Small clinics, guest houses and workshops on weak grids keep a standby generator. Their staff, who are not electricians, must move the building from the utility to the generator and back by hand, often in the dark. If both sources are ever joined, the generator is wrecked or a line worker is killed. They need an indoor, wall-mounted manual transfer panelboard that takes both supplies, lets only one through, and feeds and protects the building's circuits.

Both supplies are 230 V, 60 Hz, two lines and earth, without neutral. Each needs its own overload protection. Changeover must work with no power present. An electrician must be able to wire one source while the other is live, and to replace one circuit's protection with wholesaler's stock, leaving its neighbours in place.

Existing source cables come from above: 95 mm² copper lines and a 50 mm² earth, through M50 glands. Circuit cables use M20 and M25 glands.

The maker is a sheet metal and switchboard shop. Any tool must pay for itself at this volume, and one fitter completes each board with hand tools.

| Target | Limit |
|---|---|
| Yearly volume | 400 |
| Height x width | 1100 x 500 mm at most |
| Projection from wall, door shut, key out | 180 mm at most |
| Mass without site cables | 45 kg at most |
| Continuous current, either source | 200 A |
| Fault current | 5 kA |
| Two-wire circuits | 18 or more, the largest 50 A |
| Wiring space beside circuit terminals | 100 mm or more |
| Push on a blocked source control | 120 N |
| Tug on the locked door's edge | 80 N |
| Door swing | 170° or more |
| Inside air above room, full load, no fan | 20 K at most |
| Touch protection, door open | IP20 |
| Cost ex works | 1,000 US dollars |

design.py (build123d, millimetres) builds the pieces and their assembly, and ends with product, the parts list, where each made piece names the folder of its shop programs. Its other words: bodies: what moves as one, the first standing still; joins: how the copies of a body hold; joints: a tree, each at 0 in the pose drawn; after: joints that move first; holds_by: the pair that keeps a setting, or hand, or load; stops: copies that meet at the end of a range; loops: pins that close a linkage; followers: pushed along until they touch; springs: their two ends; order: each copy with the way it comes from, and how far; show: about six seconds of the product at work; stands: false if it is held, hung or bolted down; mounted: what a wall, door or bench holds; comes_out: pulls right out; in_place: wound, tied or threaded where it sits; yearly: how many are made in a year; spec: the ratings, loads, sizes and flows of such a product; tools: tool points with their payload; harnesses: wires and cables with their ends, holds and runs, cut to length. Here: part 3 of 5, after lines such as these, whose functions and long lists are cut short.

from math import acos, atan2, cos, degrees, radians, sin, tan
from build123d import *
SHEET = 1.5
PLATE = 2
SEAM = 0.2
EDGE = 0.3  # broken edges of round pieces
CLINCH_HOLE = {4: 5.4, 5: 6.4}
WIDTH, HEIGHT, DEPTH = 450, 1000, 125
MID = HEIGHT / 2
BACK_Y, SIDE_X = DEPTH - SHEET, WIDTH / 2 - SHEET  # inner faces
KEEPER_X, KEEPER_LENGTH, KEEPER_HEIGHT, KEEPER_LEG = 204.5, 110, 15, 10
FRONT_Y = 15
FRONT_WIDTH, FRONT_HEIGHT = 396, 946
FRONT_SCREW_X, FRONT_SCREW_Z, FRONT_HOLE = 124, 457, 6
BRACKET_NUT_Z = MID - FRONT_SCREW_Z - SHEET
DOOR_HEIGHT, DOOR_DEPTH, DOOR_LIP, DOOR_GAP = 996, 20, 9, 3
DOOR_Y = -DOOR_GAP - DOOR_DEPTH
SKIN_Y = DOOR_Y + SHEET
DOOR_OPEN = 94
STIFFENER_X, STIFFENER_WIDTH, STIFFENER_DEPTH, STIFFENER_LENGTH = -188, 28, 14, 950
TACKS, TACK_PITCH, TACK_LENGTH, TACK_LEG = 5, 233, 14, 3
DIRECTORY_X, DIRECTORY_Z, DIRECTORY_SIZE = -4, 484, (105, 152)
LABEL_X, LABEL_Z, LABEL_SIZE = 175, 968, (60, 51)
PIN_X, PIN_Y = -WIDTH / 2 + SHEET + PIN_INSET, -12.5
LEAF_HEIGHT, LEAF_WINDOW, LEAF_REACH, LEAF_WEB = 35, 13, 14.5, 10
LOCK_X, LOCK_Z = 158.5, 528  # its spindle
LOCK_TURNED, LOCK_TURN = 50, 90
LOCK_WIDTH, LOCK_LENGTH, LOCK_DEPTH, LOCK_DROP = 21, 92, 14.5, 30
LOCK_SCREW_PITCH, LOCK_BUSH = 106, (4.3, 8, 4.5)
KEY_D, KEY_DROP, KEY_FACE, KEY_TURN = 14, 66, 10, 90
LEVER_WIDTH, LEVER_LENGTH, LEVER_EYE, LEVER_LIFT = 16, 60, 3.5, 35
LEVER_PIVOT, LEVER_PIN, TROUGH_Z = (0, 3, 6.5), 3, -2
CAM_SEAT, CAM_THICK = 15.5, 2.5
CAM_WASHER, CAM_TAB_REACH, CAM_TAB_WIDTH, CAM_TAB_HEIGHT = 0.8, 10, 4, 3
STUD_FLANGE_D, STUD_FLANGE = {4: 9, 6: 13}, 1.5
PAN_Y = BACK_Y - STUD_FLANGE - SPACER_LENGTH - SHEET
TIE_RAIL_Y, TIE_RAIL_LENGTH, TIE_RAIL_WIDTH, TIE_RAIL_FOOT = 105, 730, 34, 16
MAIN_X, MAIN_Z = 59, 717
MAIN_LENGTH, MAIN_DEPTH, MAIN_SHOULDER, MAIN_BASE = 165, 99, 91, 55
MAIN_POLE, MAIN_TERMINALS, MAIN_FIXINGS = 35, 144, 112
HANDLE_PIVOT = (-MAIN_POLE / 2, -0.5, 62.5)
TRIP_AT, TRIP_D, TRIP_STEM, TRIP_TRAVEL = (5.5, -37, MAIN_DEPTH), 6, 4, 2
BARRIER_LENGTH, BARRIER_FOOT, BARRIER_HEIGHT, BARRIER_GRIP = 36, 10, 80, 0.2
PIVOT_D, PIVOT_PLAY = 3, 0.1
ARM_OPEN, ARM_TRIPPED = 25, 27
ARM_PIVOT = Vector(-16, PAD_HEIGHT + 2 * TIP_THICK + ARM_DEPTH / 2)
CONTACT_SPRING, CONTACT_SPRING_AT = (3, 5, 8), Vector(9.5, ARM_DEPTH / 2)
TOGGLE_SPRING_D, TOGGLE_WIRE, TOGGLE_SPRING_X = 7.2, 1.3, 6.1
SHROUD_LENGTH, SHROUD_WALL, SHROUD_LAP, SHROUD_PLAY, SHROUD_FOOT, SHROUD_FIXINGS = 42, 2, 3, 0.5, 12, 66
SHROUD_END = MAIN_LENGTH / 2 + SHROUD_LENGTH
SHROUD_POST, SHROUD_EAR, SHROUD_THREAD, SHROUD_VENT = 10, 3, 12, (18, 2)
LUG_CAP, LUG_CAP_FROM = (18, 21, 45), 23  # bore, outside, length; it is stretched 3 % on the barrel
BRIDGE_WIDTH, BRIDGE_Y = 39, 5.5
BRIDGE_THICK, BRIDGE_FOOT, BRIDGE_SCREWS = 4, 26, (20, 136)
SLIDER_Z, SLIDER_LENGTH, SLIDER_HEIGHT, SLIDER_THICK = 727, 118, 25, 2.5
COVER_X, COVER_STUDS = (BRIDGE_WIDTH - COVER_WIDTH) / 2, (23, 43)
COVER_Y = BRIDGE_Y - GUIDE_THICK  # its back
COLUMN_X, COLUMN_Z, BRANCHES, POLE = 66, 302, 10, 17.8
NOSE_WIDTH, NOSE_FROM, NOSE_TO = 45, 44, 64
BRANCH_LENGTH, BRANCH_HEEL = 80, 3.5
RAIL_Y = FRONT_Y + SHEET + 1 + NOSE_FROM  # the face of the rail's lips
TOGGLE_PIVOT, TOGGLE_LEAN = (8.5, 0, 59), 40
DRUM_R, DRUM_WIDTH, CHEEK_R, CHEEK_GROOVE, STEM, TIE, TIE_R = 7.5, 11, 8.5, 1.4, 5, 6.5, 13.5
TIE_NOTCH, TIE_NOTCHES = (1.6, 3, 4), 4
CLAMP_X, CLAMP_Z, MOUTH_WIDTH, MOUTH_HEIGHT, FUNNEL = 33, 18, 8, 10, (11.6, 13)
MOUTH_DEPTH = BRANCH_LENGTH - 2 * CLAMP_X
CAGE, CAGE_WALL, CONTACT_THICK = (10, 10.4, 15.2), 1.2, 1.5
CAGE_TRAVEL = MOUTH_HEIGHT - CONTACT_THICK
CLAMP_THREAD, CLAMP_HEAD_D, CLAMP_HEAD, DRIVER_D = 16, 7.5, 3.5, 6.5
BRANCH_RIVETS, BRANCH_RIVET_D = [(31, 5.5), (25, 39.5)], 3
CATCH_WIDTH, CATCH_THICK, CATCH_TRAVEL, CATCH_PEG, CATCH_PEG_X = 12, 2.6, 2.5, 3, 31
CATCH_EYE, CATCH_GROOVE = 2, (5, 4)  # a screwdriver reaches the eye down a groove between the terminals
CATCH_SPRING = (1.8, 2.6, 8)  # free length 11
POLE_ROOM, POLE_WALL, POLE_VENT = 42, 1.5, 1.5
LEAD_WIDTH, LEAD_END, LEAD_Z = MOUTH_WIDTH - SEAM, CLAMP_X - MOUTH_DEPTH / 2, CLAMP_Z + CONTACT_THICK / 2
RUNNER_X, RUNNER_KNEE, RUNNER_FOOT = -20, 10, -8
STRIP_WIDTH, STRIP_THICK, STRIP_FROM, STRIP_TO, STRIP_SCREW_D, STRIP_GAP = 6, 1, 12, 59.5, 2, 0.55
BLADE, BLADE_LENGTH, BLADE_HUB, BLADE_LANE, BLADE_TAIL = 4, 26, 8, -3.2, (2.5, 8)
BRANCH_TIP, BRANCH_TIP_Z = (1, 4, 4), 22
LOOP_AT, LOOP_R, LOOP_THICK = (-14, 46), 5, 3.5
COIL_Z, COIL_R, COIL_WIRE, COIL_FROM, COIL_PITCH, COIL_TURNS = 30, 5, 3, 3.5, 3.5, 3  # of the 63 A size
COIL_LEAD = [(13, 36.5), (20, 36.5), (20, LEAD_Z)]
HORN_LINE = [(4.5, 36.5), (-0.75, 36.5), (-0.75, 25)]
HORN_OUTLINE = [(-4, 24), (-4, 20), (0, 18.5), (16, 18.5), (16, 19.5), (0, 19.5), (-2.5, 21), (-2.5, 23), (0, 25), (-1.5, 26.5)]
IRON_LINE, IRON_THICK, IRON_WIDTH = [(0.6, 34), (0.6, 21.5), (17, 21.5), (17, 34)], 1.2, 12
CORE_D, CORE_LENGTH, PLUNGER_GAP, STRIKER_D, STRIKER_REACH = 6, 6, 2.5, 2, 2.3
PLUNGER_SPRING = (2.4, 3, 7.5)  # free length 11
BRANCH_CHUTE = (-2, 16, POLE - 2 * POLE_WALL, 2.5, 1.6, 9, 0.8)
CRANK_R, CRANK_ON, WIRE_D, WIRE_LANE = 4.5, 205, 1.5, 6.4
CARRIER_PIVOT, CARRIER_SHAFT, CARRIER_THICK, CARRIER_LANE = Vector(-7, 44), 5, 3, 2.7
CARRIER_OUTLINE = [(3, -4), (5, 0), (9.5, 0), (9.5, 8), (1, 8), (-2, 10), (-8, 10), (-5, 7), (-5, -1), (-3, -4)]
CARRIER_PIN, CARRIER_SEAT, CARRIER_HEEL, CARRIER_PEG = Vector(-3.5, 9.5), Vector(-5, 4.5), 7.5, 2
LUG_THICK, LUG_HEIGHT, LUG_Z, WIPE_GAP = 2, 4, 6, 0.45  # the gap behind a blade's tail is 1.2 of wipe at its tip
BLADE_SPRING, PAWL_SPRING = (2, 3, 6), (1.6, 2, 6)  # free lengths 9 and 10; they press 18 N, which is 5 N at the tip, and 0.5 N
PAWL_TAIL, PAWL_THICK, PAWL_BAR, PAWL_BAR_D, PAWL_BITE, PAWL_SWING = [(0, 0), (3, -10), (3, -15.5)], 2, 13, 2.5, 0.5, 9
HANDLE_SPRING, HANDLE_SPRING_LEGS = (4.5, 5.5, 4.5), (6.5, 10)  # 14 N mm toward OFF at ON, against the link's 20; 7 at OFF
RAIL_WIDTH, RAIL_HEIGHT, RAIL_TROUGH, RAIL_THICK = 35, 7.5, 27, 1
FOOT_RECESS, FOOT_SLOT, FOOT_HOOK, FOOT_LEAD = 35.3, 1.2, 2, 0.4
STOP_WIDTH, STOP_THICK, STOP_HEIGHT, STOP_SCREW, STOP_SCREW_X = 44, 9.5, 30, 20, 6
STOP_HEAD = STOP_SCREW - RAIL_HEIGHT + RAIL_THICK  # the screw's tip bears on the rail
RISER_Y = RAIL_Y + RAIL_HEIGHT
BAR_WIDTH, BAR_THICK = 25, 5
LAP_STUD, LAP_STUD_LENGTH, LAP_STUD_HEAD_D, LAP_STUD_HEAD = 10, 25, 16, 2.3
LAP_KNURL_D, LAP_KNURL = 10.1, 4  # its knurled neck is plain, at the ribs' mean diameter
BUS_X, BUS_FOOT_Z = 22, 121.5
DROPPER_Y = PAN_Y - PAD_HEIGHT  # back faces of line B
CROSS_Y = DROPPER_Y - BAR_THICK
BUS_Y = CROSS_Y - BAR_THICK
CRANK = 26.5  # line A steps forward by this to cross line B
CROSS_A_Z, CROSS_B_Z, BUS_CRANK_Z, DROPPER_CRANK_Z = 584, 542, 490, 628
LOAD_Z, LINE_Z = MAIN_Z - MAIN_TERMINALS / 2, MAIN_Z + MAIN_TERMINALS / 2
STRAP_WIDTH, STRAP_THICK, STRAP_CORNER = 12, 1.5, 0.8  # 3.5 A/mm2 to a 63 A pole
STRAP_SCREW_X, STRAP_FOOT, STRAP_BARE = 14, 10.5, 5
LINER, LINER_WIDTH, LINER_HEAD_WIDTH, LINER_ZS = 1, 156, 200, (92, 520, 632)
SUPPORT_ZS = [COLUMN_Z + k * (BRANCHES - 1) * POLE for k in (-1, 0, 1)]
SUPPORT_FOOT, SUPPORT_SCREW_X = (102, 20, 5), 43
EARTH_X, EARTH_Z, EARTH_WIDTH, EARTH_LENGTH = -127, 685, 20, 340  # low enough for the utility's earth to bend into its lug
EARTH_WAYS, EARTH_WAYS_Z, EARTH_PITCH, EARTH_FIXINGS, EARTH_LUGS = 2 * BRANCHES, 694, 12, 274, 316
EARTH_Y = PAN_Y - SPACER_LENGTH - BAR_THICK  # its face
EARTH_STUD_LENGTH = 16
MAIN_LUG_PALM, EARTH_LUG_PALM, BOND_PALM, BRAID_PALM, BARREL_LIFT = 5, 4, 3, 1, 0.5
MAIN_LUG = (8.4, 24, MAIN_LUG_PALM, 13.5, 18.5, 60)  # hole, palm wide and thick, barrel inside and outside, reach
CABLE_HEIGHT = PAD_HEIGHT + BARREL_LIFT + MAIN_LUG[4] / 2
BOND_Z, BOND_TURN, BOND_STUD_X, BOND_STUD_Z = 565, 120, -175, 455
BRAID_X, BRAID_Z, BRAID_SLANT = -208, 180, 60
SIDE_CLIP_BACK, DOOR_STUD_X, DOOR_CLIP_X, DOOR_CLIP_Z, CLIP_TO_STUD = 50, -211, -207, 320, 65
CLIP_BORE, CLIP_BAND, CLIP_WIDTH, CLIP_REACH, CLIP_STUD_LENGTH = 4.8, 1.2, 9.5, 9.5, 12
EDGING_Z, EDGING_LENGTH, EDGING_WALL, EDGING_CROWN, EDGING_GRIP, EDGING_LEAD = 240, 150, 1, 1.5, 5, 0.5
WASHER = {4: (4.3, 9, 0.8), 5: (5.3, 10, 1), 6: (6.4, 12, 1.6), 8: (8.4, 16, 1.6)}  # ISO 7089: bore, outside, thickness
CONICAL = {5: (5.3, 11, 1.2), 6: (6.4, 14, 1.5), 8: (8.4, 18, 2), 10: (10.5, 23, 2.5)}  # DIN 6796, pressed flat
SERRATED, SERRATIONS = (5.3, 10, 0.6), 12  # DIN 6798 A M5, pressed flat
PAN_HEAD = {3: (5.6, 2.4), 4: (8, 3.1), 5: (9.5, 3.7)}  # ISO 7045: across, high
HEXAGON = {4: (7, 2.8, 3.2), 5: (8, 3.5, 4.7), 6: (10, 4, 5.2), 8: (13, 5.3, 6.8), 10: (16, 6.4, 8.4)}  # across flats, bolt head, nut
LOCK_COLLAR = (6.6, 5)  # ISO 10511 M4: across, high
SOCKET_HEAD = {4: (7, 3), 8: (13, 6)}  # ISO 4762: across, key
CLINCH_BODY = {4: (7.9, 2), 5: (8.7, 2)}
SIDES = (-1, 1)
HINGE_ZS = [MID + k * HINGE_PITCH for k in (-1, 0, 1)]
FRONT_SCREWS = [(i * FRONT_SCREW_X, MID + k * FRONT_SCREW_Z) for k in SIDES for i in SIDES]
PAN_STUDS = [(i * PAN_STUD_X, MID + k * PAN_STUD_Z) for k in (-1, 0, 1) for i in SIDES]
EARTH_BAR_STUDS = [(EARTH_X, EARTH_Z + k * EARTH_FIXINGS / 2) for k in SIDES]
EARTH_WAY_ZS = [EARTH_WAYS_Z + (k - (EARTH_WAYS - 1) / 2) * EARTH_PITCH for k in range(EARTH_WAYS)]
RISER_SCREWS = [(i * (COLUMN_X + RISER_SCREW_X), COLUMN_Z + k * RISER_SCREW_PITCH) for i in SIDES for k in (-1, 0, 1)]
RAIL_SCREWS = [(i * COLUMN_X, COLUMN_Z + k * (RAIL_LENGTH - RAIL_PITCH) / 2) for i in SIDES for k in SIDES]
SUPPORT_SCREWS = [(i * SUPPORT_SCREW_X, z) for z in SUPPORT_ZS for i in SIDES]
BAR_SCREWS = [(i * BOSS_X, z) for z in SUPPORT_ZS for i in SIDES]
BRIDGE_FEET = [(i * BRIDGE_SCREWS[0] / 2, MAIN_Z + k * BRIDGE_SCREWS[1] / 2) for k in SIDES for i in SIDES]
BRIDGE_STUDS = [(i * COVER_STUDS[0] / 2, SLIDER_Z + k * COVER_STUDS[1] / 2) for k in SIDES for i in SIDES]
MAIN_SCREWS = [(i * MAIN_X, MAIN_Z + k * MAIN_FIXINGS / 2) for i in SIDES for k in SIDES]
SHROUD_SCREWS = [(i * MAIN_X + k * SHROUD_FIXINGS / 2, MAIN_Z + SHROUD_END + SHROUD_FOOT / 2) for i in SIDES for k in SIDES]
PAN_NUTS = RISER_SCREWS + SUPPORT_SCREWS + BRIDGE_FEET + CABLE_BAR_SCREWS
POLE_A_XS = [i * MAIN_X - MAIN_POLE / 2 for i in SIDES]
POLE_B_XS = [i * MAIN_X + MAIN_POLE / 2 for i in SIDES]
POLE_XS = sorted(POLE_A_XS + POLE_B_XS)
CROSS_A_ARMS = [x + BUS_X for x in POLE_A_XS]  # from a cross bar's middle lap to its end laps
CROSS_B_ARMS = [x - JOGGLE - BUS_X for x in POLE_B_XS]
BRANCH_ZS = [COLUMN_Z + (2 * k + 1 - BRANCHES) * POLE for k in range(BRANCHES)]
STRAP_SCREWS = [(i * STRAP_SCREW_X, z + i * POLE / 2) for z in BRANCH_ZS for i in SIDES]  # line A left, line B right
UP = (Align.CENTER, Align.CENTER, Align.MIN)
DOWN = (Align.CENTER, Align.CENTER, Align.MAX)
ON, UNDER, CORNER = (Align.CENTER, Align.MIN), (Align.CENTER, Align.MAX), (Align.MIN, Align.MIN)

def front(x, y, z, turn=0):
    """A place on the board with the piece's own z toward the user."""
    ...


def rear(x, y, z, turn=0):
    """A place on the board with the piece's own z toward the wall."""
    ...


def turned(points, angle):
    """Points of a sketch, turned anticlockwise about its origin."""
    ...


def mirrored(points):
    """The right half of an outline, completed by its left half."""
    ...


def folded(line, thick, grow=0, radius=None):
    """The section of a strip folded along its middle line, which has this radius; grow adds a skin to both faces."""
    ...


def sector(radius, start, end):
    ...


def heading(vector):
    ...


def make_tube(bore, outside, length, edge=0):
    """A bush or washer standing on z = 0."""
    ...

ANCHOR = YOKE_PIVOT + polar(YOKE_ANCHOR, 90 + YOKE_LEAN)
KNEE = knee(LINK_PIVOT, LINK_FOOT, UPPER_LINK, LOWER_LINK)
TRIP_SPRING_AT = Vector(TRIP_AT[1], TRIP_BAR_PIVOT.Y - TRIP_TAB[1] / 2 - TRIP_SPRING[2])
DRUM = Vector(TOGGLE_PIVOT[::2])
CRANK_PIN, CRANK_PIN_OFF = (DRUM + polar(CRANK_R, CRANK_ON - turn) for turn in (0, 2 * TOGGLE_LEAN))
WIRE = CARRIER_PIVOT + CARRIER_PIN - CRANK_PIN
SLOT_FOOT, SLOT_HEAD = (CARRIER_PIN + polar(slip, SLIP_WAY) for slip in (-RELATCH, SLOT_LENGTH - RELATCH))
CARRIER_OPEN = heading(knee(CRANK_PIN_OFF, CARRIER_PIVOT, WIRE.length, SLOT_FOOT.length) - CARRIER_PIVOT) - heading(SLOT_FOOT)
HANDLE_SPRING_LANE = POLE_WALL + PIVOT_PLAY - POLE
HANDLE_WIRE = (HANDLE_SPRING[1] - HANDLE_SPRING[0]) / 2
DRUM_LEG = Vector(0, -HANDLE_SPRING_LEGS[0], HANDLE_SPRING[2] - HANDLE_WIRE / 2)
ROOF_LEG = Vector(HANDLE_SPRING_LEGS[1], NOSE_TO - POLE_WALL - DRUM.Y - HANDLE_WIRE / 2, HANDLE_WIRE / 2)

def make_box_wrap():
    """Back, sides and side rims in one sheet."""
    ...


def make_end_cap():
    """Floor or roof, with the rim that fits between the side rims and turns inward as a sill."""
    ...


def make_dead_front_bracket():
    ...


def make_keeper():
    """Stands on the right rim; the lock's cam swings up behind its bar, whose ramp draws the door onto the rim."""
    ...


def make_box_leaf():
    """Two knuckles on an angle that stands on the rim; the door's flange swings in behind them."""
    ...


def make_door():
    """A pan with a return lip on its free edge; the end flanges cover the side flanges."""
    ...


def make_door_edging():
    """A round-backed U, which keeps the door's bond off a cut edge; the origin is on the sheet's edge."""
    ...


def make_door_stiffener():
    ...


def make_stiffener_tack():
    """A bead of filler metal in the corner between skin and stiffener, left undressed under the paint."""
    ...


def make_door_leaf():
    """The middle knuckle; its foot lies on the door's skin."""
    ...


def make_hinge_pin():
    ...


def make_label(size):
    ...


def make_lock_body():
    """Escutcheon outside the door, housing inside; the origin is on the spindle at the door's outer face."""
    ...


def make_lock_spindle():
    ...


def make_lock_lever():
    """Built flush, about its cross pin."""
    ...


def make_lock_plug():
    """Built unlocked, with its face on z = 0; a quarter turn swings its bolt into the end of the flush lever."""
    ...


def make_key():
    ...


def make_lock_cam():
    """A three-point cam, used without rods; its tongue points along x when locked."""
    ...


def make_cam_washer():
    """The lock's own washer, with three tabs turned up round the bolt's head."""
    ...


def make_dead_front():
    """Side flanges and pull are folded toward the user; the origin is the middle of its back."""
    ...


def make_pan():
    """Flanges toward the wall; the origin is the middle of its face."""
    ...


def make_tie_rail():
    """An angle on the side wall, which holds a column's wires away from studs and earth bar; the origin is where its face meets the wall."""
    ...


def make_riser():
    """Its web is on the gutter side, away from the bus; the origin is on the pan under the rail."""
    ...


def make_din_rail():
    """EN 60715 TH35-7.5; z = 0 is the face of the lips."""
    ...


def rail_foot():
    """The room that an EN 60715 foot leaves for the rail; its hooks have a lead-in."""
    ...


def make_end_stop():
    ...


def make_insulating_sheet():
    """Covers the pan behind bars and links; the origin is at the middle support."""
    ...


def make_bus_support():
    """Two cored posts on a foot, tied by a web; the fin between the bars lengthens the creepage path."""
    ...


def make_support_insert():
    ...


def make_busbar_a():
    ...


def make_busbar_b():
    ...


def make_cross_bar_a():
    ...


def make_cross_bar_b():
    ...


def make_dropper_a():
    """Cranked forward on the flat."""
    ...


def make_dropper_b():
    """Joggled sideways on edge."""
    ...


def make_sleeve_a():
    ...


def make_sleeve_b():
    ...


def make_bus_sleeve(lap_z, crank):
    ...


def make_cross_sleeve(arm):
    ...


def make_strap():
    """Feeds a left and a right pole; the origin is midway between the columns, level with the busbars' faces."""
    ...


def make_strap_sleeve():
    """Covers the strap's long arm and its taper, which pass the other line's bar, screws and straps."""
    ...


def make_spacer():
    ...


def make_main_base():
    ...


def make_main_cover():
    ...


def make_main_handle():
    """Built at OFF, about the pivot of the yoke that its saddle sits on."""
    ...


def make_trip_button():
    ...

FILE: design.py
# ---------------------------------------------------------------- Branch breaker

def clamp_room():
    """A terminal's tapered mouth, the shaft of its cage and the pocket of its captive screw; z = 0 is the contact's face."""
    with BuildPart() as room:
        with BuildSketch(Plane.XY.offset(CONTACT_THICK)):
            Rectangle(MOUTH_DEPTH, MOUTH_WIDTH)
        extrude(amount=-MOUTH_HEIGHT)
        for x, size in ((CAGE[0] / 2, (MOUTH_WIDTH, MOUTH_HEIGHT)), (MOUTH_DEPTH / 2, FUNNEL)):
            with BuildSketch(Plane.YZ.offset(x)), Locations((0, CONTACT_THICK - MOUTH_HEIGHT / 2)):
                Rectangle(*size)
        loft(ruled=True)
        with Locations((0, 0, -CAGE_TRAVEL - CAGE_WALL)):
            Box(*CAGE[:2], CAGE[2] + CAGE_TRAVEL, align=UP)
        Cylinder(CLAMP_HEAD_D / 2 + SEAM, CONTACT_THICK + CLAMP_THREAD + CLAMP_HEAD + SEAM, align=UP)
        Cylinder(DRIVER_D / 2, NOSE_FROM, align=UP)
    return room.part


def make_branch_case():
    """DIN 43880 outline on an EN 60715 foot, whose fixed hook is at the load end. The origin is on the rail, x toward the load."""
    end, nose = BRANCH_LENGTH / 2, NOSE_WIDTH / 2
    pivot = Plane(TOGGLE_PIVOT, x_dir=(1, 0, 0), z_dir=(0, -1, 0))
    with BuildPart() as case:
        with BuildSketch(Plane.XZ) as side:
            Polygon(*mirrored([(end, -BRANCH_HEEL), (end, NOSE_FROM), (nose, NOSE_FROM), (nose, NOSE_TO)]), align=None)
            fillet(side.vertices().group_by(Axis.Y)[-1], 1.5)
            with Locations(TOGGLE_PIVOT[::2]):
                Circle(CHEEK_R)
            add(rail_foot(), mode=Mode.SUBTRACT)
            Rectangle(FOOT_RECESS / 2, BRANCH_HEEL, align=(Align.MAX, Align.MAX), mode=Mode.SUBTRACT)
            with Locations(*mirrored(BRANCH_RIVETS)):  # hollow rivets through the poles
                Circle(BRANCH_RIVET_D / 2, mode=Mode.SUBTRACT)
        extrude(amount=POLE, both=True)
        with Locations((0, 0, NOSE_TO - 0.5)), GridLocations(0, POLE, 1, 3):  # seams between the poles' shells
            Box(NOSE_WIDTH, 0.5, CHEEK_R, align=UP, mode=Mode.SUBTRACT)
        with Locations((0, 0, NOSE_TO)), GridLocations(0, POLE, 1, 3):  # grooves between the drums' cheeks
            Box(NOSE_WIDTH, CHEEK_GROOVE, CHEEK_R, align=UP, mode=Mode.SUBTRACT)
        with BuildSketch(*[pivot.offset(i * POLE / 2) for i in SIDES]):
            Circle(DRUM_R + 0.2)
            Polygon(*mirrored(turned([(STEM / 2, 0), (STEM / 2, 2 * TIE_R)], -TOGGLE_LEAN)), align=None)
        extrude(amount=DRUM_WIDTH / 2 + 0.2, both=True, mode=Mode.SUBTRACT)
        with Locations((0, 0, CLAMP_Z)), PolarLocations(CLAMP_X, 2), GridLocations(0, POLE, 1, 2):
            add(clamp_room(), mode=Mode.SUBTRACT)
        poles = [Plane.XZ.offset(i * POLE / 2) for i in SIDES]
        with BuildSketch(*poles):
            with Locations((0, POLE_WALL)):
                Rectangle(POLE_ROOM, NOSE_TO - 2 * POLE_WALL, align=ON)
            with Locations(DRUM):
                Circle(CRANK_R + WIRE_D)
        extrude(amount=POLE / 2 - POLE_WALL, both=True, mode=Mode.SUBTRACT)
        with BuildSketch(*poles):  # ways for the leads, and the arc's vent at the load end
            with Locations((0, LEAD_Z)):
                Rectangle(2 * LEAD_END, 3 * CONTACT_THICK)
            with Locations((0, POLE_WALL)):
                Rectangle(end, POLE_VENT, align=CORNER)
        extrude(amount=MOUTH_WIDTH / 2, both=True, mode=Mode.SUBTRACT)
        with BuildSketch(*[pole.offset(POLE_WALL - POLE / 2) for pole in poles]), Locations(CARRIER_PIVOT):
            Circle(BLADE_HUB / 2)  # bosses that keep the blades in their lanes
        extrude(amount=(POLE - BLADE) / 2 - POLE_WALL + BLADE_LANE - PIVOT_PLAY)
        with BuildSketch(Plane.XZ):  # bearings of drum and carrier
            for at, d in ((DRUM, PIVOT_D), (CARRIER_PIVOT, CARRIER_SHAFT)):
                with Locations(at):
                    Circle((d + PIVOT_PLAY) / 2)
        extrude(amount=POLE - POLE_WALL / 2 + PIVOT_PLAY, both=True, mode=Mode.SUBTRACT)
        with BuildSketch(Plane.XZ), Locations(CARRIER_PIVOT):  # the pawl's bar passes between the poles
            bar = Vector(0, PAWL_BAR)
            SlotCenterPoint((bar + bar.rotate(Axis.Z, CARRIER_OPEN - PAWL_SWING)) / 2, bar, PAWL_BAR_D + POLE_WALL)
        extrude(amount=POLE_WALL, both=True, mode=Mode.SUBTRACT)
        with BuildSketch(*[pole.offset(POLE / 2 - POLE_WALL) for pole in poles]):  # pegs that stop the open carrier
            with Locations(CARRIER_PIVOT + Vector(CARRIER_HEEL, -CARRIER_PEG / 2).rotate(Axis.Z, CARRIER_OPEN)):
                Circle(CARRIER_PEG / 2)
        extrude(amount=-2 * CARRIER_THICK)
        with BuildSketch():  # the catch's channel, and the peg that stops it
            Rectangle(end, CATCH_WIDTH + SEAM, align=(Align.MAX, Align.CENTER))
            with Locations((-CATCH_PEG_X, 0)):
                Rectangle(CATCH_PEG, CATCH_PEG, mode=Mode.SUBTRACT)
        extrude(amount=-CATCH_THICK - SEAM, mode=Mode.SUBTRACT)
        with Locations((-end, 0)):
            Box(*CATCH_GROOVE, NOSE_FROM, align=(Align.MIN, Align.CENTER, Align.MIN), mode=Mode.SUBTRACT)
    return case.part


def make_branch_handle():
    """Two drums and stems under one tie bar, built upright about their axis."""
    with BuildPart() as handle:
        with BuildSketch(*[Plane.XZ.offset(i * POLE / 2) for i in SIDES]):
            Circle(DRUM_R)
            Rectangle(STEM, TIE_R, align=(Align.CENTER, Align.MIN))
        extrude(amount=DRUM_WIDTH / 2, both=True)
        with BuildSketch(Plane.XZ), Locations((0, TIE_R)):
            RectangleRounded(TIE, TIE, 1)
        extrude(amount=POLE - 1, both=True)
        with Locations(Plane.XZ):
            with Locations(Location((0, 0, HANDLE_SPRING_LANE), -TOGGLE_LEAN)):  # pocket for the return spring and its leg
                Cylinder(HANDLE_SPRING[1] / 2 + SEAM, HANDLE_SPRING[2], align=UP, mode=Mode.SUBTRACT)
                Box(HANDLE_WIRE, DRUM_R, HANDLE_SPRING[2], align=(*UNDER, Align.MIN), mode=Mode.SUBTRACT)
            Cylinder(PIVOT_D / 2, 2 * POLE - POLE_WALL)
            with Locations(polar(CRANK_R, CRANK_ON - TOGGLE_LEAN)):
                Hole((WIRE_D + PIVOT_PLAY) / 2)
        with Locations((-TIE / 2, 0, TIE_R + TIE / 2)), GridLocations(0, POLE / 2, 1, TIE_NOTCHES):
            Box(*TIE_NOTCH, mode=Mode.SUBTRACT)
    return handle.part


def make_handle_spring():
    """A torsion spring on the drum's axle, with one leg in the drum and one under the case's roof."""
    bore, outside, _ = HANDLE_SPRING
    root = Vector(polar((bore + outside) / 4, 80))
    with BuildPart() as spring:
        add(make_tube(*HANDLE_SPRING))
        with Locations(DRUM_LEG):
            Box(HANDLE_WIRE, -DRUM_LEG.Y - root.length, HANDLE_WIRE, align=(*ON, Align.CENTER))
        with BuildSketch():
            SlotCenterPoint((root + (ROOF_LEG.X, ROOF_LEG.Y)) / 2, root, HANDLE_WIRE)
        extrude(amount=HANDLE_WIRE)
    return spring.part


def make_branch_link():
    """A wire staple from the drum's crank to the carrier."""
    tip = -PAWL_THICK / 2
    with BuildPart() as link:
        with BuildLine(Plane.XZ):
            FilletPolyline((0, tip), (0, WIRE_LANE), (WIRE.length, WIRE_LANE), (WIRE.length, tip), radius=1)
        with BuildSketch(Plane.XY.offset(tip)):
            Circle(WIRE_D / 2)
        sweep()
    return link.part

def make_blade_carrier():
    """Built at ON. In each pole a slotted cheek with two lugs: one seats the springs of blade and pawl, the other stops them."""
    cheeks = [Plane.XY.offset(i * POLE / 2 + CARRIER_LANE) for i in SIDES]
    middle, tail = (SLOT_FOOT + SLOT_HEAD) / 2, (BLADE_TAIL[0] + LUG_THICK) / 2
    with BuildPart() as carrier:
        Cylinder(CARRIER_SHAFT / 2, 2 * POLE - POLE_WALL)
        with BuildSketch(*cheeks):
            Polygon(*CARRIER_OUTLINE, align=None)
            SlotCenterPoint(middle, SLOT_FOOT, 3 * WIRE_D)
            SlotCenterPoint(middle, SLOT_FOOT, WIRE_D + PIVOT_PLAY, mode=Mode.SUBTRACT)
        extrude(amount=CARRIER_THICK / 2, both=True)
        with BuildSketch(*cheeks), Locations((-tail - WIPE_GAP, LUG_Z), (tail + BLADE_SPRING[2], LUG_Z)):
            Rectangle(LUG_THICK, LUG_HEIGHT)
        extrude(amount=BLADE_LANE - BLADE / 2 - CARRIER_LANE)
    return carrier.part


def make_trip_pawl():
    """Its hook is concentric with the shaft, and holds the link down until a bimetal pushes its bar or a striker one of its tails."""
    under, back = CARRIER_PIN.length + WIRE_D / 2, BLADE_TAIL[0] / 2
    first = BLADE_LANE - BLADE / 2 - POLE / 2
    with BuildPart() as pawl:
        with BuildSketch(*[Plane.XY.offset(i * POLE / 2) for i in SIDES]):
            add(sector(PAWL_BAR, 90, heading(CARRIER_PIN) + degrees(PAWL_BITE / under)))
            Circle(under, mode=Mode.SUBTRACT)
            with Locations((back, 0)):
                Rectangle(2 * back + WIPE_GAP, PAWL_BAR, align=(Align.MAX, Align.MIN))
            add(folded(PAWL_TAIL, PAWL_THICK))
            Circle(BLADE_HUB / 2)
            Circle((CARRIER_SHAFT + PIVOT_PLAY) / 2, mode=Mode.SUBTRACT)
        extrude(amount=PAWL_THICK / 2, both=True)
        with Locations((0, PAWL_BAR, first)):
            Cylinder(PAWL_BAR_D / 2, (POLE + PAWL_THICK) / 2 - first, align=UP)
    return pawl.part


def make_branch_blade():
    """The moving contact, silver plated; it rocks on the carrier's shaft under the spring on its tail."""
    with BuildPart() as blade:
        with BuildSketch() as side:
            Rectangle(BLADE, BLADE_LENGTH, align=UNDER)
            chamfer(side.vertices().group_by(Axis.Y)[0], BLADE / 4)
            Rectangle(*BLADE_TAIL, align=ON)
            Circle(BLADE_HUB / 2)
        extrude(amount=BLADE / 2, both=True)
        Hole((CARRIER_SHAFT + PIVOT_PLAY) / 2)
    return blade.part


def make_branch_tip():
    """The fixed contact, brazed on the coil's horn."""
    with BuildPart() as tip:
        Box(*BRANCH_TIP, align=(Align.MIN, Align.CENTER, Align.CENTER))
    return tip.part


def make_branch_bimetal():
    """Welded on the strip that leads from the line terminal and goes on under the chute as the lower arc runner."""
    low, back = POLE_WALL + CONTACT_THICK / 2, RUNNER_X + CONTACT_THICK / 2
    line = [(-LEAD_END, LEAD_Z), (RUNNER_X, LEAD_Z), (RUNNER_X, RUNNER_KNEE), (RUNNER_FOOT, low), (BRANCH_CHUTE[1], low)]
    with BuildPart() as bimetal:
        extrude(folded(line, CONTACT_THICK), LEAD_WIDTH / 2, both=True)
        with Locations((back, STRIP_FROM, BLADE_LANE)):
            Box(STRIP_THICK, STRIP_TO - STRIP_FROM, STRIP_WIDTH, align=(*CORNER, Align.CENTER))
        with Locations(Location((back, CARRIER_PIVOT.Y + PAWL_BAR, BLADE_LANE), (0, 90, 0))):  # calibrating screw
            Cylinder(STRIP_SCREW_D / 2, CARRIER_PIVOT.X - PAWL_BAR_D / 2 - STRIP_GAP - back, align=UP)
    return bimetal.part


def make_branch_braid():
    """A slack loop, welded to the bimetal and to the blade's hub."""
    with BuildPart() as braid:
        with BuildSketch():
            with Locations(LOOP_AT):
                add(sector(LOOP_R, 180, 360))
                Circle(LOOP_R - LOOP_THICK, mode=Mode.SUBTRACT)
            with Locations((RUNNER_X + CONTACT_THICK / 2 + STRIP_THICK, 0)):
                Rectangle(POLE_ROOM, NOSE_TO, align=CORNER, mode=Mode.INTERSECT)
            with Locations(CARRIER_PIVOT):
                Circle(BLADE_HUB / 2, mode=Mode.SUBTRACT)
        extrude(amount=BLADE / 2, both=True)
    return braid.part


def make_branch_magnet():
    """The coil's yoke and fixed core, which guides the striker."""
    with BuildPart() as magnet:
        extrude(folded(IRON_LINE, IRON_THICK), IRON_WIDTH / 2, both=True)
        with Locations(Location((0, COIL_Z, 0), (0, 90, 0))):
            Cylinder(CORE_D / 2, CORE_LENGTH, align=UP)
            Cylinder((STRIKER_D + PIVOT_PLAY) / 2, CORE_LENGTH, align=UP, mode=Mode.SUBTRACT)
    return magnet.part


def make_plunger():
    """A short circuit draws it across the air gap against its spring, and its striker knocks the pawl's tail."""
    face, back = CORE_LENGTH + PLUNGER_GAP, IRON_LINE[-1][0] - IRON_THICK / 2
    with BuildPart() as plunger:
        with Locations((0, 0, face)):
            Cylinder(CORE_D / 2, back - face, align=UP)
            Cylinder(PLUNGER_SPRING[1] / 2 + PIVOT_PLAY, PLUNGER_SPRING[2] - PLUNGER_GAP, align=UP, mode=Mode.SUBTRACT)
        with Locations((0, 0, back)):
            Cylinder(STRIKER_D / 2, back + STRIKER_REACH, align=DOWN)
    return plunger.part


def make_branch_coil():
    """Its first turn is welded to the horn, which carries the fixed tip and is the upper arc runner; its last to the load's lead."""
    axis = Plane((COIL_FROM, COIL_Z, 0), x_dir=(0, 1, 0), z_dir=(1, 0, 0))
    turns = axis * Edge.make_helix(COIL_PITCH, COIL_TURNS * COIL_PITCH, COIL_R)
    with BuildPart() as coil:
        with BuildSketch(), Locations((COIL_FROM, COIL_Z + COIL_R)):
            Rectangle(COIL_WIRE, COIL_WIRE)
        sweep(path=turns, is_frenet=True)
        with BuildSketch():
            add(folded(HORN_LINE, CONTACT_THICK))
            Polygon(*HORN_OUTLINE, align=None)
        extrude(amount=IRON_WIDTH / 2, both=True)
        extrude(folded([*COIL_LEAD, (LEAD_END, LEAD_Z)], CONTACT_THICK), LEAD_WIDTH / 2, both=True)
        with Locations(axis):
            Hole(STRIKER_D / 2 + SEAM, CORE_LENGTH)
    return coil.part


def make_rail_catch():
    """The sprung catch behind the rail's lip on the bus side, with a lead-in and an eye for a screwdriver."""
    tip, root, tail = RAIL_WIDTH / 2 - FOOT_HOOK, FOOT_RECESS / 2, BRANCH_LENGTH / 2
    top, low = -SEAM / 2, -SEAM / 2 - CATCH_THICK
    with BuildPart() as catch:
        with BuildSketch(Plane.XZ):
            Polygon((tip, -FOOT_SLOT), (tip, -FOOT_SLOT - FOOT_LEAD), (tip + FOOT_SLOT, low), (tail, low), (tail, top),
                    (root, top), (root, -FOOT_SLOT), align=None)
        extrude(amount=CATCH_WIDTH / 2, both=True)
        with BuildSketch():
            with Locations((tail - CATCH_GROOVE[0] / 2, 0)):
                Rectangle(CATCH_EYE, CATCH_GROOVE[1])
            with Locations((CATCH_PEG_X - CATCH_TRAVEL / 2, 0)):
                Rectangle(CATCH_PEG + CATCH_TRAVEL, CATCH_WIDTH / 2)
            with Locations((CATCH_PEG_X - CATCH_PEG / 2, 0)):
                Rectangle(CATCH_SPRING[2], CATCH_SPRING[1] + SEAM, align=(Align.MAX, Align.CENTER))
        extrude(amount=low, mode=Mode.SUBTRACT)
    return catch.part


def make_branch_contact():
    """The copper end of a pole, with a lead-in, which reaches through the cage; z = 0 is the face that the conductor is pressed on."""
    with BuildPart() as contact, Locations((-MOUTH_DEPTH / 2, 0)):
        Box((MOUTH_DEPTH + CAGE[0]) / 2, MOUTH_WIDTH - SEAM, CONTACT_THICK, align=(Align.MIN, Align.CENTER, Align.MIN))
        chamfer(contact.edges().group_by(Axis.X)[-1].sort_by(Axis.Z)[0], CONTACT_THICK - EDGE)
    return contact.part


def make_branch_terminal():
    """A rising cage, which its screw draws up toward the contact; z = 0 is the floor that the conductor lies on."""
    with BuildPart() as cage:
        with Locations((0, 0, -CAGE_WALL)):
            Box(*CAGE, align=UP)
        Box(CAGE[0], MOUTH_WIDTH, MOUTH_HEIGHT, align=UP, mode=Mode.SUBTRACT)
        Cylinder(2.5, CAGE[2], align=UP, mode=Mode.SUBTRACT)
    return cage.part


def make_clamp_screw():
    """z = 0 is its tip, which bears on the back of the contact."""
    with BuildPart() as screw:
        Cylinder(2.5, CLAMP_THREAD, align=UP)
        with Locations((0, 0, CLAMP_THREAD + CLAMP_HEAD)):
            Cylinder(CLAMP_HEAD_D / 2, CLAMP_HEAD, align=DOWN)
            with PolarLocations(0, 2, angular_range=180):
                Box(5, 1, 4, mode=Mode.SUBTRACT)
    return screw.part


# ---------------------------------------------------------------- Fasteners

def shank(d, length):
    with BuildPart() as rod:
        Cylinder(d / 2, length, align=DOWN)
        chamfer(rod.edges().sort_by(Axis.Z)[0], min(0.12 * d, 0.6))
    return rod.part


def hexagon(d, high):
    flats = HEXAGON[d][0]
    with BuildPart() as prism:
        Cylinder(0.6 * flats, high, align=UP)
        chamfer(prism.edges().sort_by(Axis.Z)[-1], 0.08 * flats)
        with BuildSketch():
            RegularPolygon(flats / 2, 6, major_radius=False)
        extrude(amount=high, mode=Mode.INTERSECT)
    return prism.part


def make_pan_screw(d, length):
    across, high = PAN_HEAD[d]
    with BuildPart() as screw:
        Cylinder(across / 2, high, align=UP)
        fillet(screw.edges().sort_by(Axis.Z)[-1], 0.55 * high)
        add(shank(d, length))
        with Locations((0, 0, high)), PolarLocations(0, 2, angular_range=180):
            Box(d, d / 5, high, mode=Mode.SUBTRACT)
    return screw.part


def make_socket_screw(d, length):
    across, key = SOCKET_HEAD[d]
    with BuildPart() as screw:
        Cylinder(across / 2, d, align=UP)
        add(shank(d, length))
        with BuildSketch(Plane.XY.offset(d)):
            RegularPolygon(key / 2, 6, major_radius=False)
        extrude(amount=-0.55 * d, mode=Mode.SUBTRACT)
    return screw.part


def make_bolt(d, length):
    with BuildPart() as bolt:
        add(hexagon(d, HEXAGON[d][1]))
        add(shank(d, length))
    return bolt.part


def make_nut(d):
    with BuildPart() as nut:
        add(hexagon(d, HEXAGON[d][2]))
        Hole(d / 2)
    return nut.part


def make_lock_nut():
    """ISO 10511 M4."""
    across, high = LOCK_COLLAR
    with BuildPart() as nut:
        Cylinder(across / 2, high, align=UP)
        chamfer(nut.edges().sort_by(Axis.Z)[-1], 0.5)
        add(hexagon(4, HEXAGON[4][2]))
        Hole(2)
    return nut.part


def make_dome_nut():
    """DIN 1587 M5."""
    with BuildPart() as nut:
        Cylinder(3.8, 10, align=UP)
        fillet(nut.edges().sort_by(Axis.Z)[-1], 3.6)
        add(hexagon(5, 4))
        Cylinder(2.5, 6, align=UP, mode=Mode.SUBTRACT)
    return nut.part


def make_serrated_washer():
    bore, outside, thick = SERRATED
    with BuildPart() as washer:
        add(make_tube(*SERRATED))
        with PolarLocations(outside / 2, SERRATIONS):
            Box((outside - bore) / 2, thick / 2, thick, align=UP, mode=Mode.SUBTRACT)
    return washer.part


def make_clinch_nut(d):
    across, high = CLINCH_BODY[d]
    with BuildPart() as nut:
        Cylinder(across / 2, high, align=UP)
        Cylinder(CLINCH_HOLE[d] / 2, 0.9, align=DOWN)
        Hole(d / 2)
    return nut.part


def make_stud(d, length, flange=0):
    """A clinch stud; with a flange, a weld stud whose flange seats a spacer, ring terminal or clip."""
    with BuildPart() as stud:
        add(shank(d, length), rotation=(180, 0, 0))
        if flange:
            Cylinder(STUD_FLANGE_D[d] / 2, flange, align=UP)
    return stud.part


def make_lap_stud():
    """Its wide head bears on the back of the bar, at z = 0; its knurl bites into the reamed seat and keeps it from turning."""
    with BuildPart() as stud:
        Cylinder(LAP_STUD_HEAD_D / 2, LAP_STUD_HEAD, align=DOWN)
        chamfer(stud.edges().sort_by(Axis.Z)[0], EDGE)
        Cylinder(LAP_KNURL_D / 2, LAP_KNURL, align=UP)
        add(make_stud(LAP_STUD, LAP_STUD_LENGTH))
    return stud.part


# ---------------------------------------------------------------- Places of the units

SWING = Location((PIN_X, PIN_Y, 0), (0, 0, -DOOR_OPEN)) * Pos(-PIN_X, -PIN_Y)  # from shut to open
LOCK = SWING * front(LOCK_X, DOOR_Y, LOCK_Z)
SPINDLE = LOCK * Rot(0, 0, -LOCK_TURNED)
LEVER = SPINDLE * Location(LEVER_PIVOT, (-LEVER_LIFT, 0, 0))
PLUG = LOCK * Pos(0, -KEY_DROP, KEY_FACE)
CAM_FIXING = SPINDLE * Location((0, 0, -CAM_SEAT - CAM_THICK), (180, 0, 0))
LOCK_FIXINGS = [SWING * rear(LOCK_X, SKIN_Y, LOCK_Z - LOCK_DROP + k * LOCK_SCREW_PITCH / 2) for k in SIDES]
ENDS = [Location(), Location((0, 0, HEIGHT), (0, 180, 0))]
BRACKETS = [at * Pos(i * FRONT_SCREW_X, FRONT_Y + SHEET, SHEET) for at in ENDS for i in SIDES]
STIFFENER_TACKS = [SWING * rear(STIFFENER_X + STIFFENER_WIDTH / 2, SKIN_Y, MID) * at for at in GridLocations(0, TACK_PITCH, 1, TACKS)]
HINGES = [Pos(PIN_X, PIN_Y, z) for z in HINGE_ZS]
MAINS = [front(i * MAIN_X, PAN_Y, MAIN_Z) for i in SIDES]  # utility left, generator right
OUTWARD = {-1: 180, 1: 0}  # turns a piece for the left or the lower side
BARRIERS = [at * Rot(Z=OUTWARD[k]) * Pos(0, MAIN_LENGTH / 2, BARRIER_FOOT) for at in MAINS for k in SIDES]
BREAKERS = [front(i * COLUMN_X, RAIL_Y, z, OUTWARD[i]) for i in SIDES for z in BRANCH_ZS]
CLAMPS = [at * Location((i * CLAMP_X, k * POLE / 2, CLAMP_Z), OUTWARD[i]) for at in BREAKERS for i in SIDES for k in SIDES]
CAGES = [at * Pos(Z=-STRAP_THICK if abs(at.position.X) < COLUMN_X else -CAGE_TRAVEL) for at in CLAMPS]  # load cages stand open
STOPS = [front(i * COLUMN_X, RAIL_Y, COLUMN_Z + k * (BRANCHES * POLE + STOP_THICK / 2)) for i in SIDES for k in SIDES]
CROSS_A, CROSS_B = front(-BUS_X, CROSS_Y - CRANK, CROSS_A_Z), front(BUS_X, CROSS_Y, CROSS_B_Z)
# Laps, at the back of the rear bar: each line's two droppers, then its cross bar
LAPS = [at * Pos(x, 0, z) for at, (left, right) in ((CROSS_A, CROSS_A_ARMS), (CROSS_B, CROSS_B_ARMS))
        for x, z in ((left, -BAR_THICK), (right, -BAR_THICK), (0, 0))]
TERMINALS = ([front(x, DROPPER_Y - BAR_THICK, LOAD_Z) for x in POLE_XS]
             + [front(x, DROPPER_Y - MAIN_LUG_PALM, LINE_Z) for x in POLE_XS])
MAIN_LUGS = [front(x, DROPPER_Y, LINE_Z) for x in POLE_XS]
LUG_CAPS = [at * rear(0, LUG_CAP_FROM, MAIN_LUG[4] / 2 + BARREL_LIFT) for at in MAIN_LUGS]
EARTH_ENDS = [front(EARTH_X, EARTH_Y, EARTH_Z + k * EARTH_LUGS / 2, OUTWARD[k]) for k in SIDES]
BRAID_RUN = Location((-SIDE_X, SHEET / 2, BRAID_Z), (0, 90, 180 - BRAID_SLANT))  # on the left wall, its y toward the grommet
EARTH_STUDS = [front(BOND_STUD_X, BACK_Y, BOND_STUD_Z), BRAID_RUN * Pos(Y=-SIDE_CLIP_BACK - CLIP_TO_STUD),
               SWING * rear(DOOR_STUD_X, SKIN_Y, DOOR_CLIP_Z + CLIP_TO_STUD)]
BOND_RINGS = [front(EARTH_X, EARTH_Y, BOND_Z, BOND_TURN), EARTH_STUDS[0] * Pos(Z=STUD_FLANGE)]
BRAID_RINGS = [at * Pos(Z=STUD_FLANGE) for at in EARTH_STUDS[1:]]
BRAID_CLIPS = [BRAID_RUN * Pos(0, -SIDE_CLIP_BACK, STUD_FLANGE), SWING * rear(DOOR_CLIP_X, SKIN_Y + STUD_FLANGE, DOOR_CLIP_Z, 180)]
CLIP_FEET = [at * Pos(X=CLIP_REACH) for at in BRAID_CLIPS]
WAYS = [front(EARTH_X, EARTH_Y, z) for z in EARTH_WAY_ZS]
STUD_SEATS = ([front(x, PAN_Y, z) for x, z in PAN_STUDS] + [front(x, EARTH_Y, z) for x, z in EARTH_BAR_STUDS]
              + [at * Pos(Z=BOND_PALM) for at in BOND_RINGS] + [at * Pos(Z=BRAID_PALM) for at in BRAID_RINGS])
SPACERS = [front(x, BACK_Y - STUD_FLANGE, z) for x, z in PAN_STUDS] + [front(x, PAN_Y, z) for x, z in EARTH_BAR_STUDS]
STRAPS = [front(0, BUS_Y - BAR_THICK, z, OUTWARD[x / STRAP_SCREW_X] - 90) for x, z in STRAP_SCREWS]
STRAP_SEATS = [front(x, BUS_Y - BAR_THICK - STRAP_THICK, z) for x, z in STRAP_SCREWS]
BAR_SEATS = [front(x, BUS_Y - BAR_THICK, z) for x, z in BAR_SCREWS]
SUPPORT_SEATS = [front(x, PAN_Y - LINER - SUPPORT_FOOT[2], z) for x, z in SUPPORT_SCREWS]
COVER_SEATS = [front(x, COVER_Y - PLATE, z) for x, z in BRIDGE_STUDS]
SHROUD_SEATS = [front(x, PAN_Y - SHROUD_WALL, z) for x, z in SHROUD_SCREWS]
HOOD_SEATS = [at * Pos(0, SHROUD_END + SHROUD_FOOT / 2, CABLE_HEIGHT + SHROUD_EAR) for at in MAINS]
GUIDES = [rear(0, COVER_Y, SLIDER_Z - COVER_STUDS[1] / 2), front(0, BRIDGE_Y, SLIDER_Z + COVER_STUDS[1] / 2)]
BRIDGE_SEATS = [front(x, PAN_Y - BRIDGE_THICK, z) for x, z in BRIDGE_FEET]
FRONT_SEATS = [front(x, FRONT_Y, z) for x, z in FRONT_SCREWS]


def each(piece, places, lift=0):
    """A copy of the piece at each place, raised along its own z."""
    return [at * Pos(Z=lift) * piece for at in places]


def in_mains(lanes, point=(0, 0), angle=0):
    """Places in the side view of both mains, at these distances from their middles."""
    return [at * Plane.YZ.offset(lane).location * Location(point, angle) for at in MAINS for lane in lanes]


def in_branches(lanes, point=(0, 0), angle=0):
    """The same for all branches."""
    return [at * Plane.XZ.offset(lane).location * Location(point, angle) for at in BREAKERS for lane in lanes]


def lying(places):
    """Turns a spring's axis onto each place's x."""
    return [at * Rot(90, 90, 0) for at in places]


MAIN_POLES, TOGGLE_POLE, MIDDLE = [i * MAIN_POLE / 2 for i in SIDES], HANDLE_PIVOT[:1], [0]
BRANCH_POLES, BLADE_LANES = [i * POLE / 2 for i in SIDES], [i * POLE / 2 + BLADE_LANE for i in SIDES]
ARMS = in_mains(MAIN_POLES, ARM_PIVOT, ARM_OPEN)
TOGGLE_SPRINGS = lying(in_mains([HANDLE_PIVOT[0] + i * TOGGLE_SPRING_X for i in SIDES], KNEE, heading(ANCHOR - KNEE)))
CONTACT_SPRINGS = lying(at * Location(CONTACT_SPRING_AT, 90) for at in ARMS)
TRIP_SPRINGS = lying(in_mains([TRIP_AT[0] + SEAM], TRIP_SPRING_AT, 90))
OPENING_SPRINGS = lying(in_branches([POLE / 2 + CARRIER_LANE], (-POLE_ROOM / 2, CARRIER_PIVOT.Y + CARRIER_SEAT.Y)))
CATCH_SPRINGS = lying(in_branches(MIDDLE, (CATCH_PEG / 2 - CATCH_PEG_X, -(SEAM + CATCH_THICK) / 2)))
BLADE_SPRINGS, PAWL_SPRINGS = (lying(in_branches(lanes, CARRIER_PIVOT + (BLADE_TAIL[0] / 2, LUG_Z)))
                               for lanes in (BLADE_LANES, BRANCH_POLES[1:]))
HANDLE_SPRINGS = in_branches([HANDLE_SPRING_LANE], DRUM)
CARRIERS, LINKS = in_branches(MIDDLE, CARRIER_PIVOT), in_branches(BRANCH_POLES[1:], CRANK_PIN, heading(WIRE))
PLUNGERS, PLUNGER_SPRINGS = (lying(in_branches(BRANCH_POLES, (x, COIL_Z))) for x in (0, CORE_LENGTH))


if __name__ == "__main__":
    assembly = Compound(children=[
        front(0, DEPTH, MID) * make_box_wrap(),  # Box wrap-1
        *each(make_end_cap(), ENDS),  # End cap
        *each(make_tie_rail(), [front(i * SIDE_X, TIE_RAIL_Y, MID, OUTWARD[i]) for i in SIDES]),  # Tie rail
        *each(make_dead_front_bracket(), BRACKETS),  # Dead front bracket
        *each(make_clinch_nut(5), [at * rear(0, SHEET, BRACKET_NUT_Z) for at in BRACKETS]),  # Bracket nut
        Plane.YZ.location * Pos(0, MID, KEEPER_X - PLATE / 2) * make_keeper(),  # Keeper-1
        *each(make_box_leaf(), HINGES),  # Box leaf
        *each(make_hinge_pin(), HINGES, LEAF_HEIGHT / 2),  # Hinge pin
        *each(make_stud(6, 25, STUD_FLANGE), [front(x, BACK_Y, z) for x, z in PAN_STUDS]),  # Pan stud
        *each(make_stud(6, EARTH_STUD_LENGTH, STUD_FLANGE), EARTH_STUDS),  # Earth stud
        *each(make_stud(4, CLIP_STUD_LENGTH, STUD_FLANGE), CLIP_FEET, -STUD_FLANGE),  # Clip stud

        SWING * rear(0, DOOR_Y, MID) * make_door(),  # Door-1
        SWING * rear((SHEET - WIDTH) / 2, -DOOR_GAP - EDGING_CROWN, EDGING_Z) * make_door_edging(),  # Door edging-1
        SWING * front(STIFFENER_X, SKIN_Y + STIFFENER_DEPTH, MID) * make_door_stiffener(),  # Door stiffener-1
        *each(make_stiffener_tack(), STIFFENER_TACKS),  # Stiffener tack
        *each(make_door_leaf(), [SWING * at * Rot(Z=-90) for at in HINGES], -LEAF_WINDOW / 2),  # Door leaf
        SWING * rear(DIRECTORY_X, SKIN_Y, DIRECTORY_Z) * make_label(DIRECTORY_SIZE),  # Circuit directory-1
        SWING * rear(LABEL_X, SKIN_Y, LABEL_Z) * make_label(LABEL_SIZE),  # Data label-1
        LOCK * make_lock_body(),  # Lock body-1
        SPINDLE * make_lock_spindle(),  # Lock spindle-1
        LEVER * make_lock_lever(),  # Lock lever-1
        PLUG * make_lock_plug(),  # Lock plug-1
        PLUG * make_key(),  # Key-1
        SPINDLE * Pos(Z=-CAM_SEAT - CAM_THICK) * make_lock_cam(),  # Lock cam-1
        CAM_FIXING * make_cam_washer(),  # Cam washer-1
        CAM_FIXING * Pos(Z=CAM_WASHER) * make_bolt(6, 10),  # Cam bolt-1
        *each(make_tube(*LOCK_BUSH, EDGE), LOCK_FIXINGS),  # Lock bush
        *each(make_pan_screw(4, 12), LOCK_FIXINGS, LOCK_BUSH[2]),  # Lock screw

        front(0, FRONT_Y + SHEET, MID) * make_dead_front(),  # Dead front-1
        front((SHEET - FRONT_WIDTH) / 2, EDGING_CROWN, EDGING_Z) * make_door_edging(),  # Front edging-1
        *each(make_serrated_washer(), FRONT_SEATS),  # Dead front washer
        *each(make_pan_screw(5, 8), FRONT_SEATS, SERRATED[2]),  # Dead front screw

        front(0, PAN_Y, MID) * make_pan(),  # Pan-1
        *each(make_clinch_nut(5), [rear(x, PAN_Y + SHEET, z) for x, z in PAN_NUTS]),  # Pan nut
        *each(make_clinch_nut(4), [rear(x, PAN_Y + SHEET, z) for x, z in MAIN_SCREWS]),  # Main nut
        *each(make_stud(6, 25), [front(x, PAN_Y + SHEET, z) for x, z in EARTH_BAR_STUDS]),  # Earth bar stud
        *each(make_spacer(), SPACERS),  # Spacer

        *each(make_tube(*CONICAL[6]), STUD_SEATS),  # Stud washer
        *each(make_nut(6), STUD_SEATS, CONICAL[6][2]),  # Stud nut
        *each(make_riser(), [front(i * COLUMN_X, PAN_Y, COLUMN_Z, OUTWARD[i]) for i in SIDES]),  # Riser
        *each(make_clinch_nut(5), [rear(x, RISER_Y + SHEET, z) for x, z in RAIL_SCREWS]),  # Riser nut
        *each(make_pan_screw(5, 8), [front(x, PAN_Y - SHEET, z) for x, z in RISER_SCREWS]),  # Riser screw
        *each(make_din_rail(), [front(i * COLUMN_X, RAIL_Y, COLUMN_Z) for i in SIDES]),  # DIN rail
        *each(make_pan_screw(5, 8), [front(x, RISER_Y - RAIL_THICK, z) for x, z in RAIL_SCREWS]),  # Rail screw
        *each(make_end_stop(), STOPS),  # End stop
        *each(make_pan_screw(3, STOP_SCREW), [at * Pos(X=STOP_SCREW_X) for at in STOPS], STOP_HEAD),  # End stop screw

        front(0, PAN_Y, COLUMN_Z) * make_insulating_sheet(),  # Insulating sheet-1
        *each(make_bus_support(), [front(0, PAN_Y - LINER, z) for z in SUPPORT_ZS]),  # Bus support
        *each(make_support_insert(), BAR_SEATS, -BAR_THICK),  # Support insert
        *each(make_tube(*WASHER[5]), SUPPORT_SEATS),  # Support washer
        *each(make_pan_screw(5, 12), SUPPORT_SEATS, WASHER[5][2]),  # Support screw
        front(-BUS_X, BUS_Y, BUS_FOOT_Z) * make_busbar_a(),  # Busbar A-1
        front(BUS_X, BUS_Y, BUS_FOOT_Z) * make_busbar_b(),  # Busbar B-1
        *each(make_tube(*CONICAL[5]), BAR_SEATS),  # Bar washer
        *each(make_pan_screw(5, 16), BAR_SEATS, CONICAL[5][2]),  # Bar screw
        CROSS_A * make_cross_bar_a(),  # Cross bar A-1
        CROSS_B * make_cross_bar_b(),  # Cross bar B-1
        *each(make_dropper_a(), [front(x, DROPPER_Y, LOAD_Z) for x in POLE_A_XS]),  # Dropper A
        *each(make_dropper_b(), [front(x, DROPPER_Y, LOAD_Z) for x in POLE_B_XS]),  # Dropper B
        *each(make_sleeve_a(), [front(x, DROPPER_Y, LOAD_Z) for x in POLE_A_XS]),  # Sleeve A
        *each(make_sleeve_b(), [front(x, DROPPER_Y, LOAD_Z) for x in POLE_B_XS]),  # Sleeve B
        *each(make_cross_sleeve(CROSS_A_ARMS[0]), [CROSS_A * Location((arm / 2, 0), 90) for arm in CROSS_A_ARMS]),  # Cross sleeve A
        CROSS_B * Location((CROSS_B_ARMS[0] / 2, 0), 90) * make_cross_sleeve(CROSS_B_ARMS[0]),  # Cross sleeve B-1
        front(-BUS_X, BUS_Y, BUS_FOOT_Z) * make_bus_sleeve(CROSS_A_Z, CRANK),  # Bus sleeve A-1
        front(BUS_X, BUS_Y, BUS_FOOT_Z) * make_bus_sleeve(CROSS_B_Z, 0),  # Bus sleeve B-1
        *each(make_lap_stud(), LAPS),  # Lap stud
        *each(make_tube(*CONICAL[LAP_STUD]), LAPS, 2 * BAR_THICK),  # Lap washer
        *each(make_nut(LAP_STUD), LAPS, 2 * BAR_THICK + CONICAL[LAP_STUD][2]),  # Lap nut
        *each(make_strap(), STRAPS),  # Strap
        *each(make_strap_sleeve(), STRAPS[::2]),  # Strap sleeve A
        *each(make_strap_sleeve(), STRAPS[1::2]),  # Strap sleeve B
        *each(make_tube(*CONICAL[5]), STRAP_SEATS),  # Strap washer
        *each(make_pan_screw(5, 10), STRAP_SEATS, CONICAL[5][2]),  # Strap screw

        *each(make_main_base(), MAINS),  # Main base
        *each(make_main_cover(), MAINS),  # Main cover
        *each(make_main_handle(), [at * Pos(HANDLE_PIVOT) for at in MAINS]),  # Main handle
        *each(make_trip_button(), [at * Pos(TRIP_AT) for at in MAINS]),  # Trip button
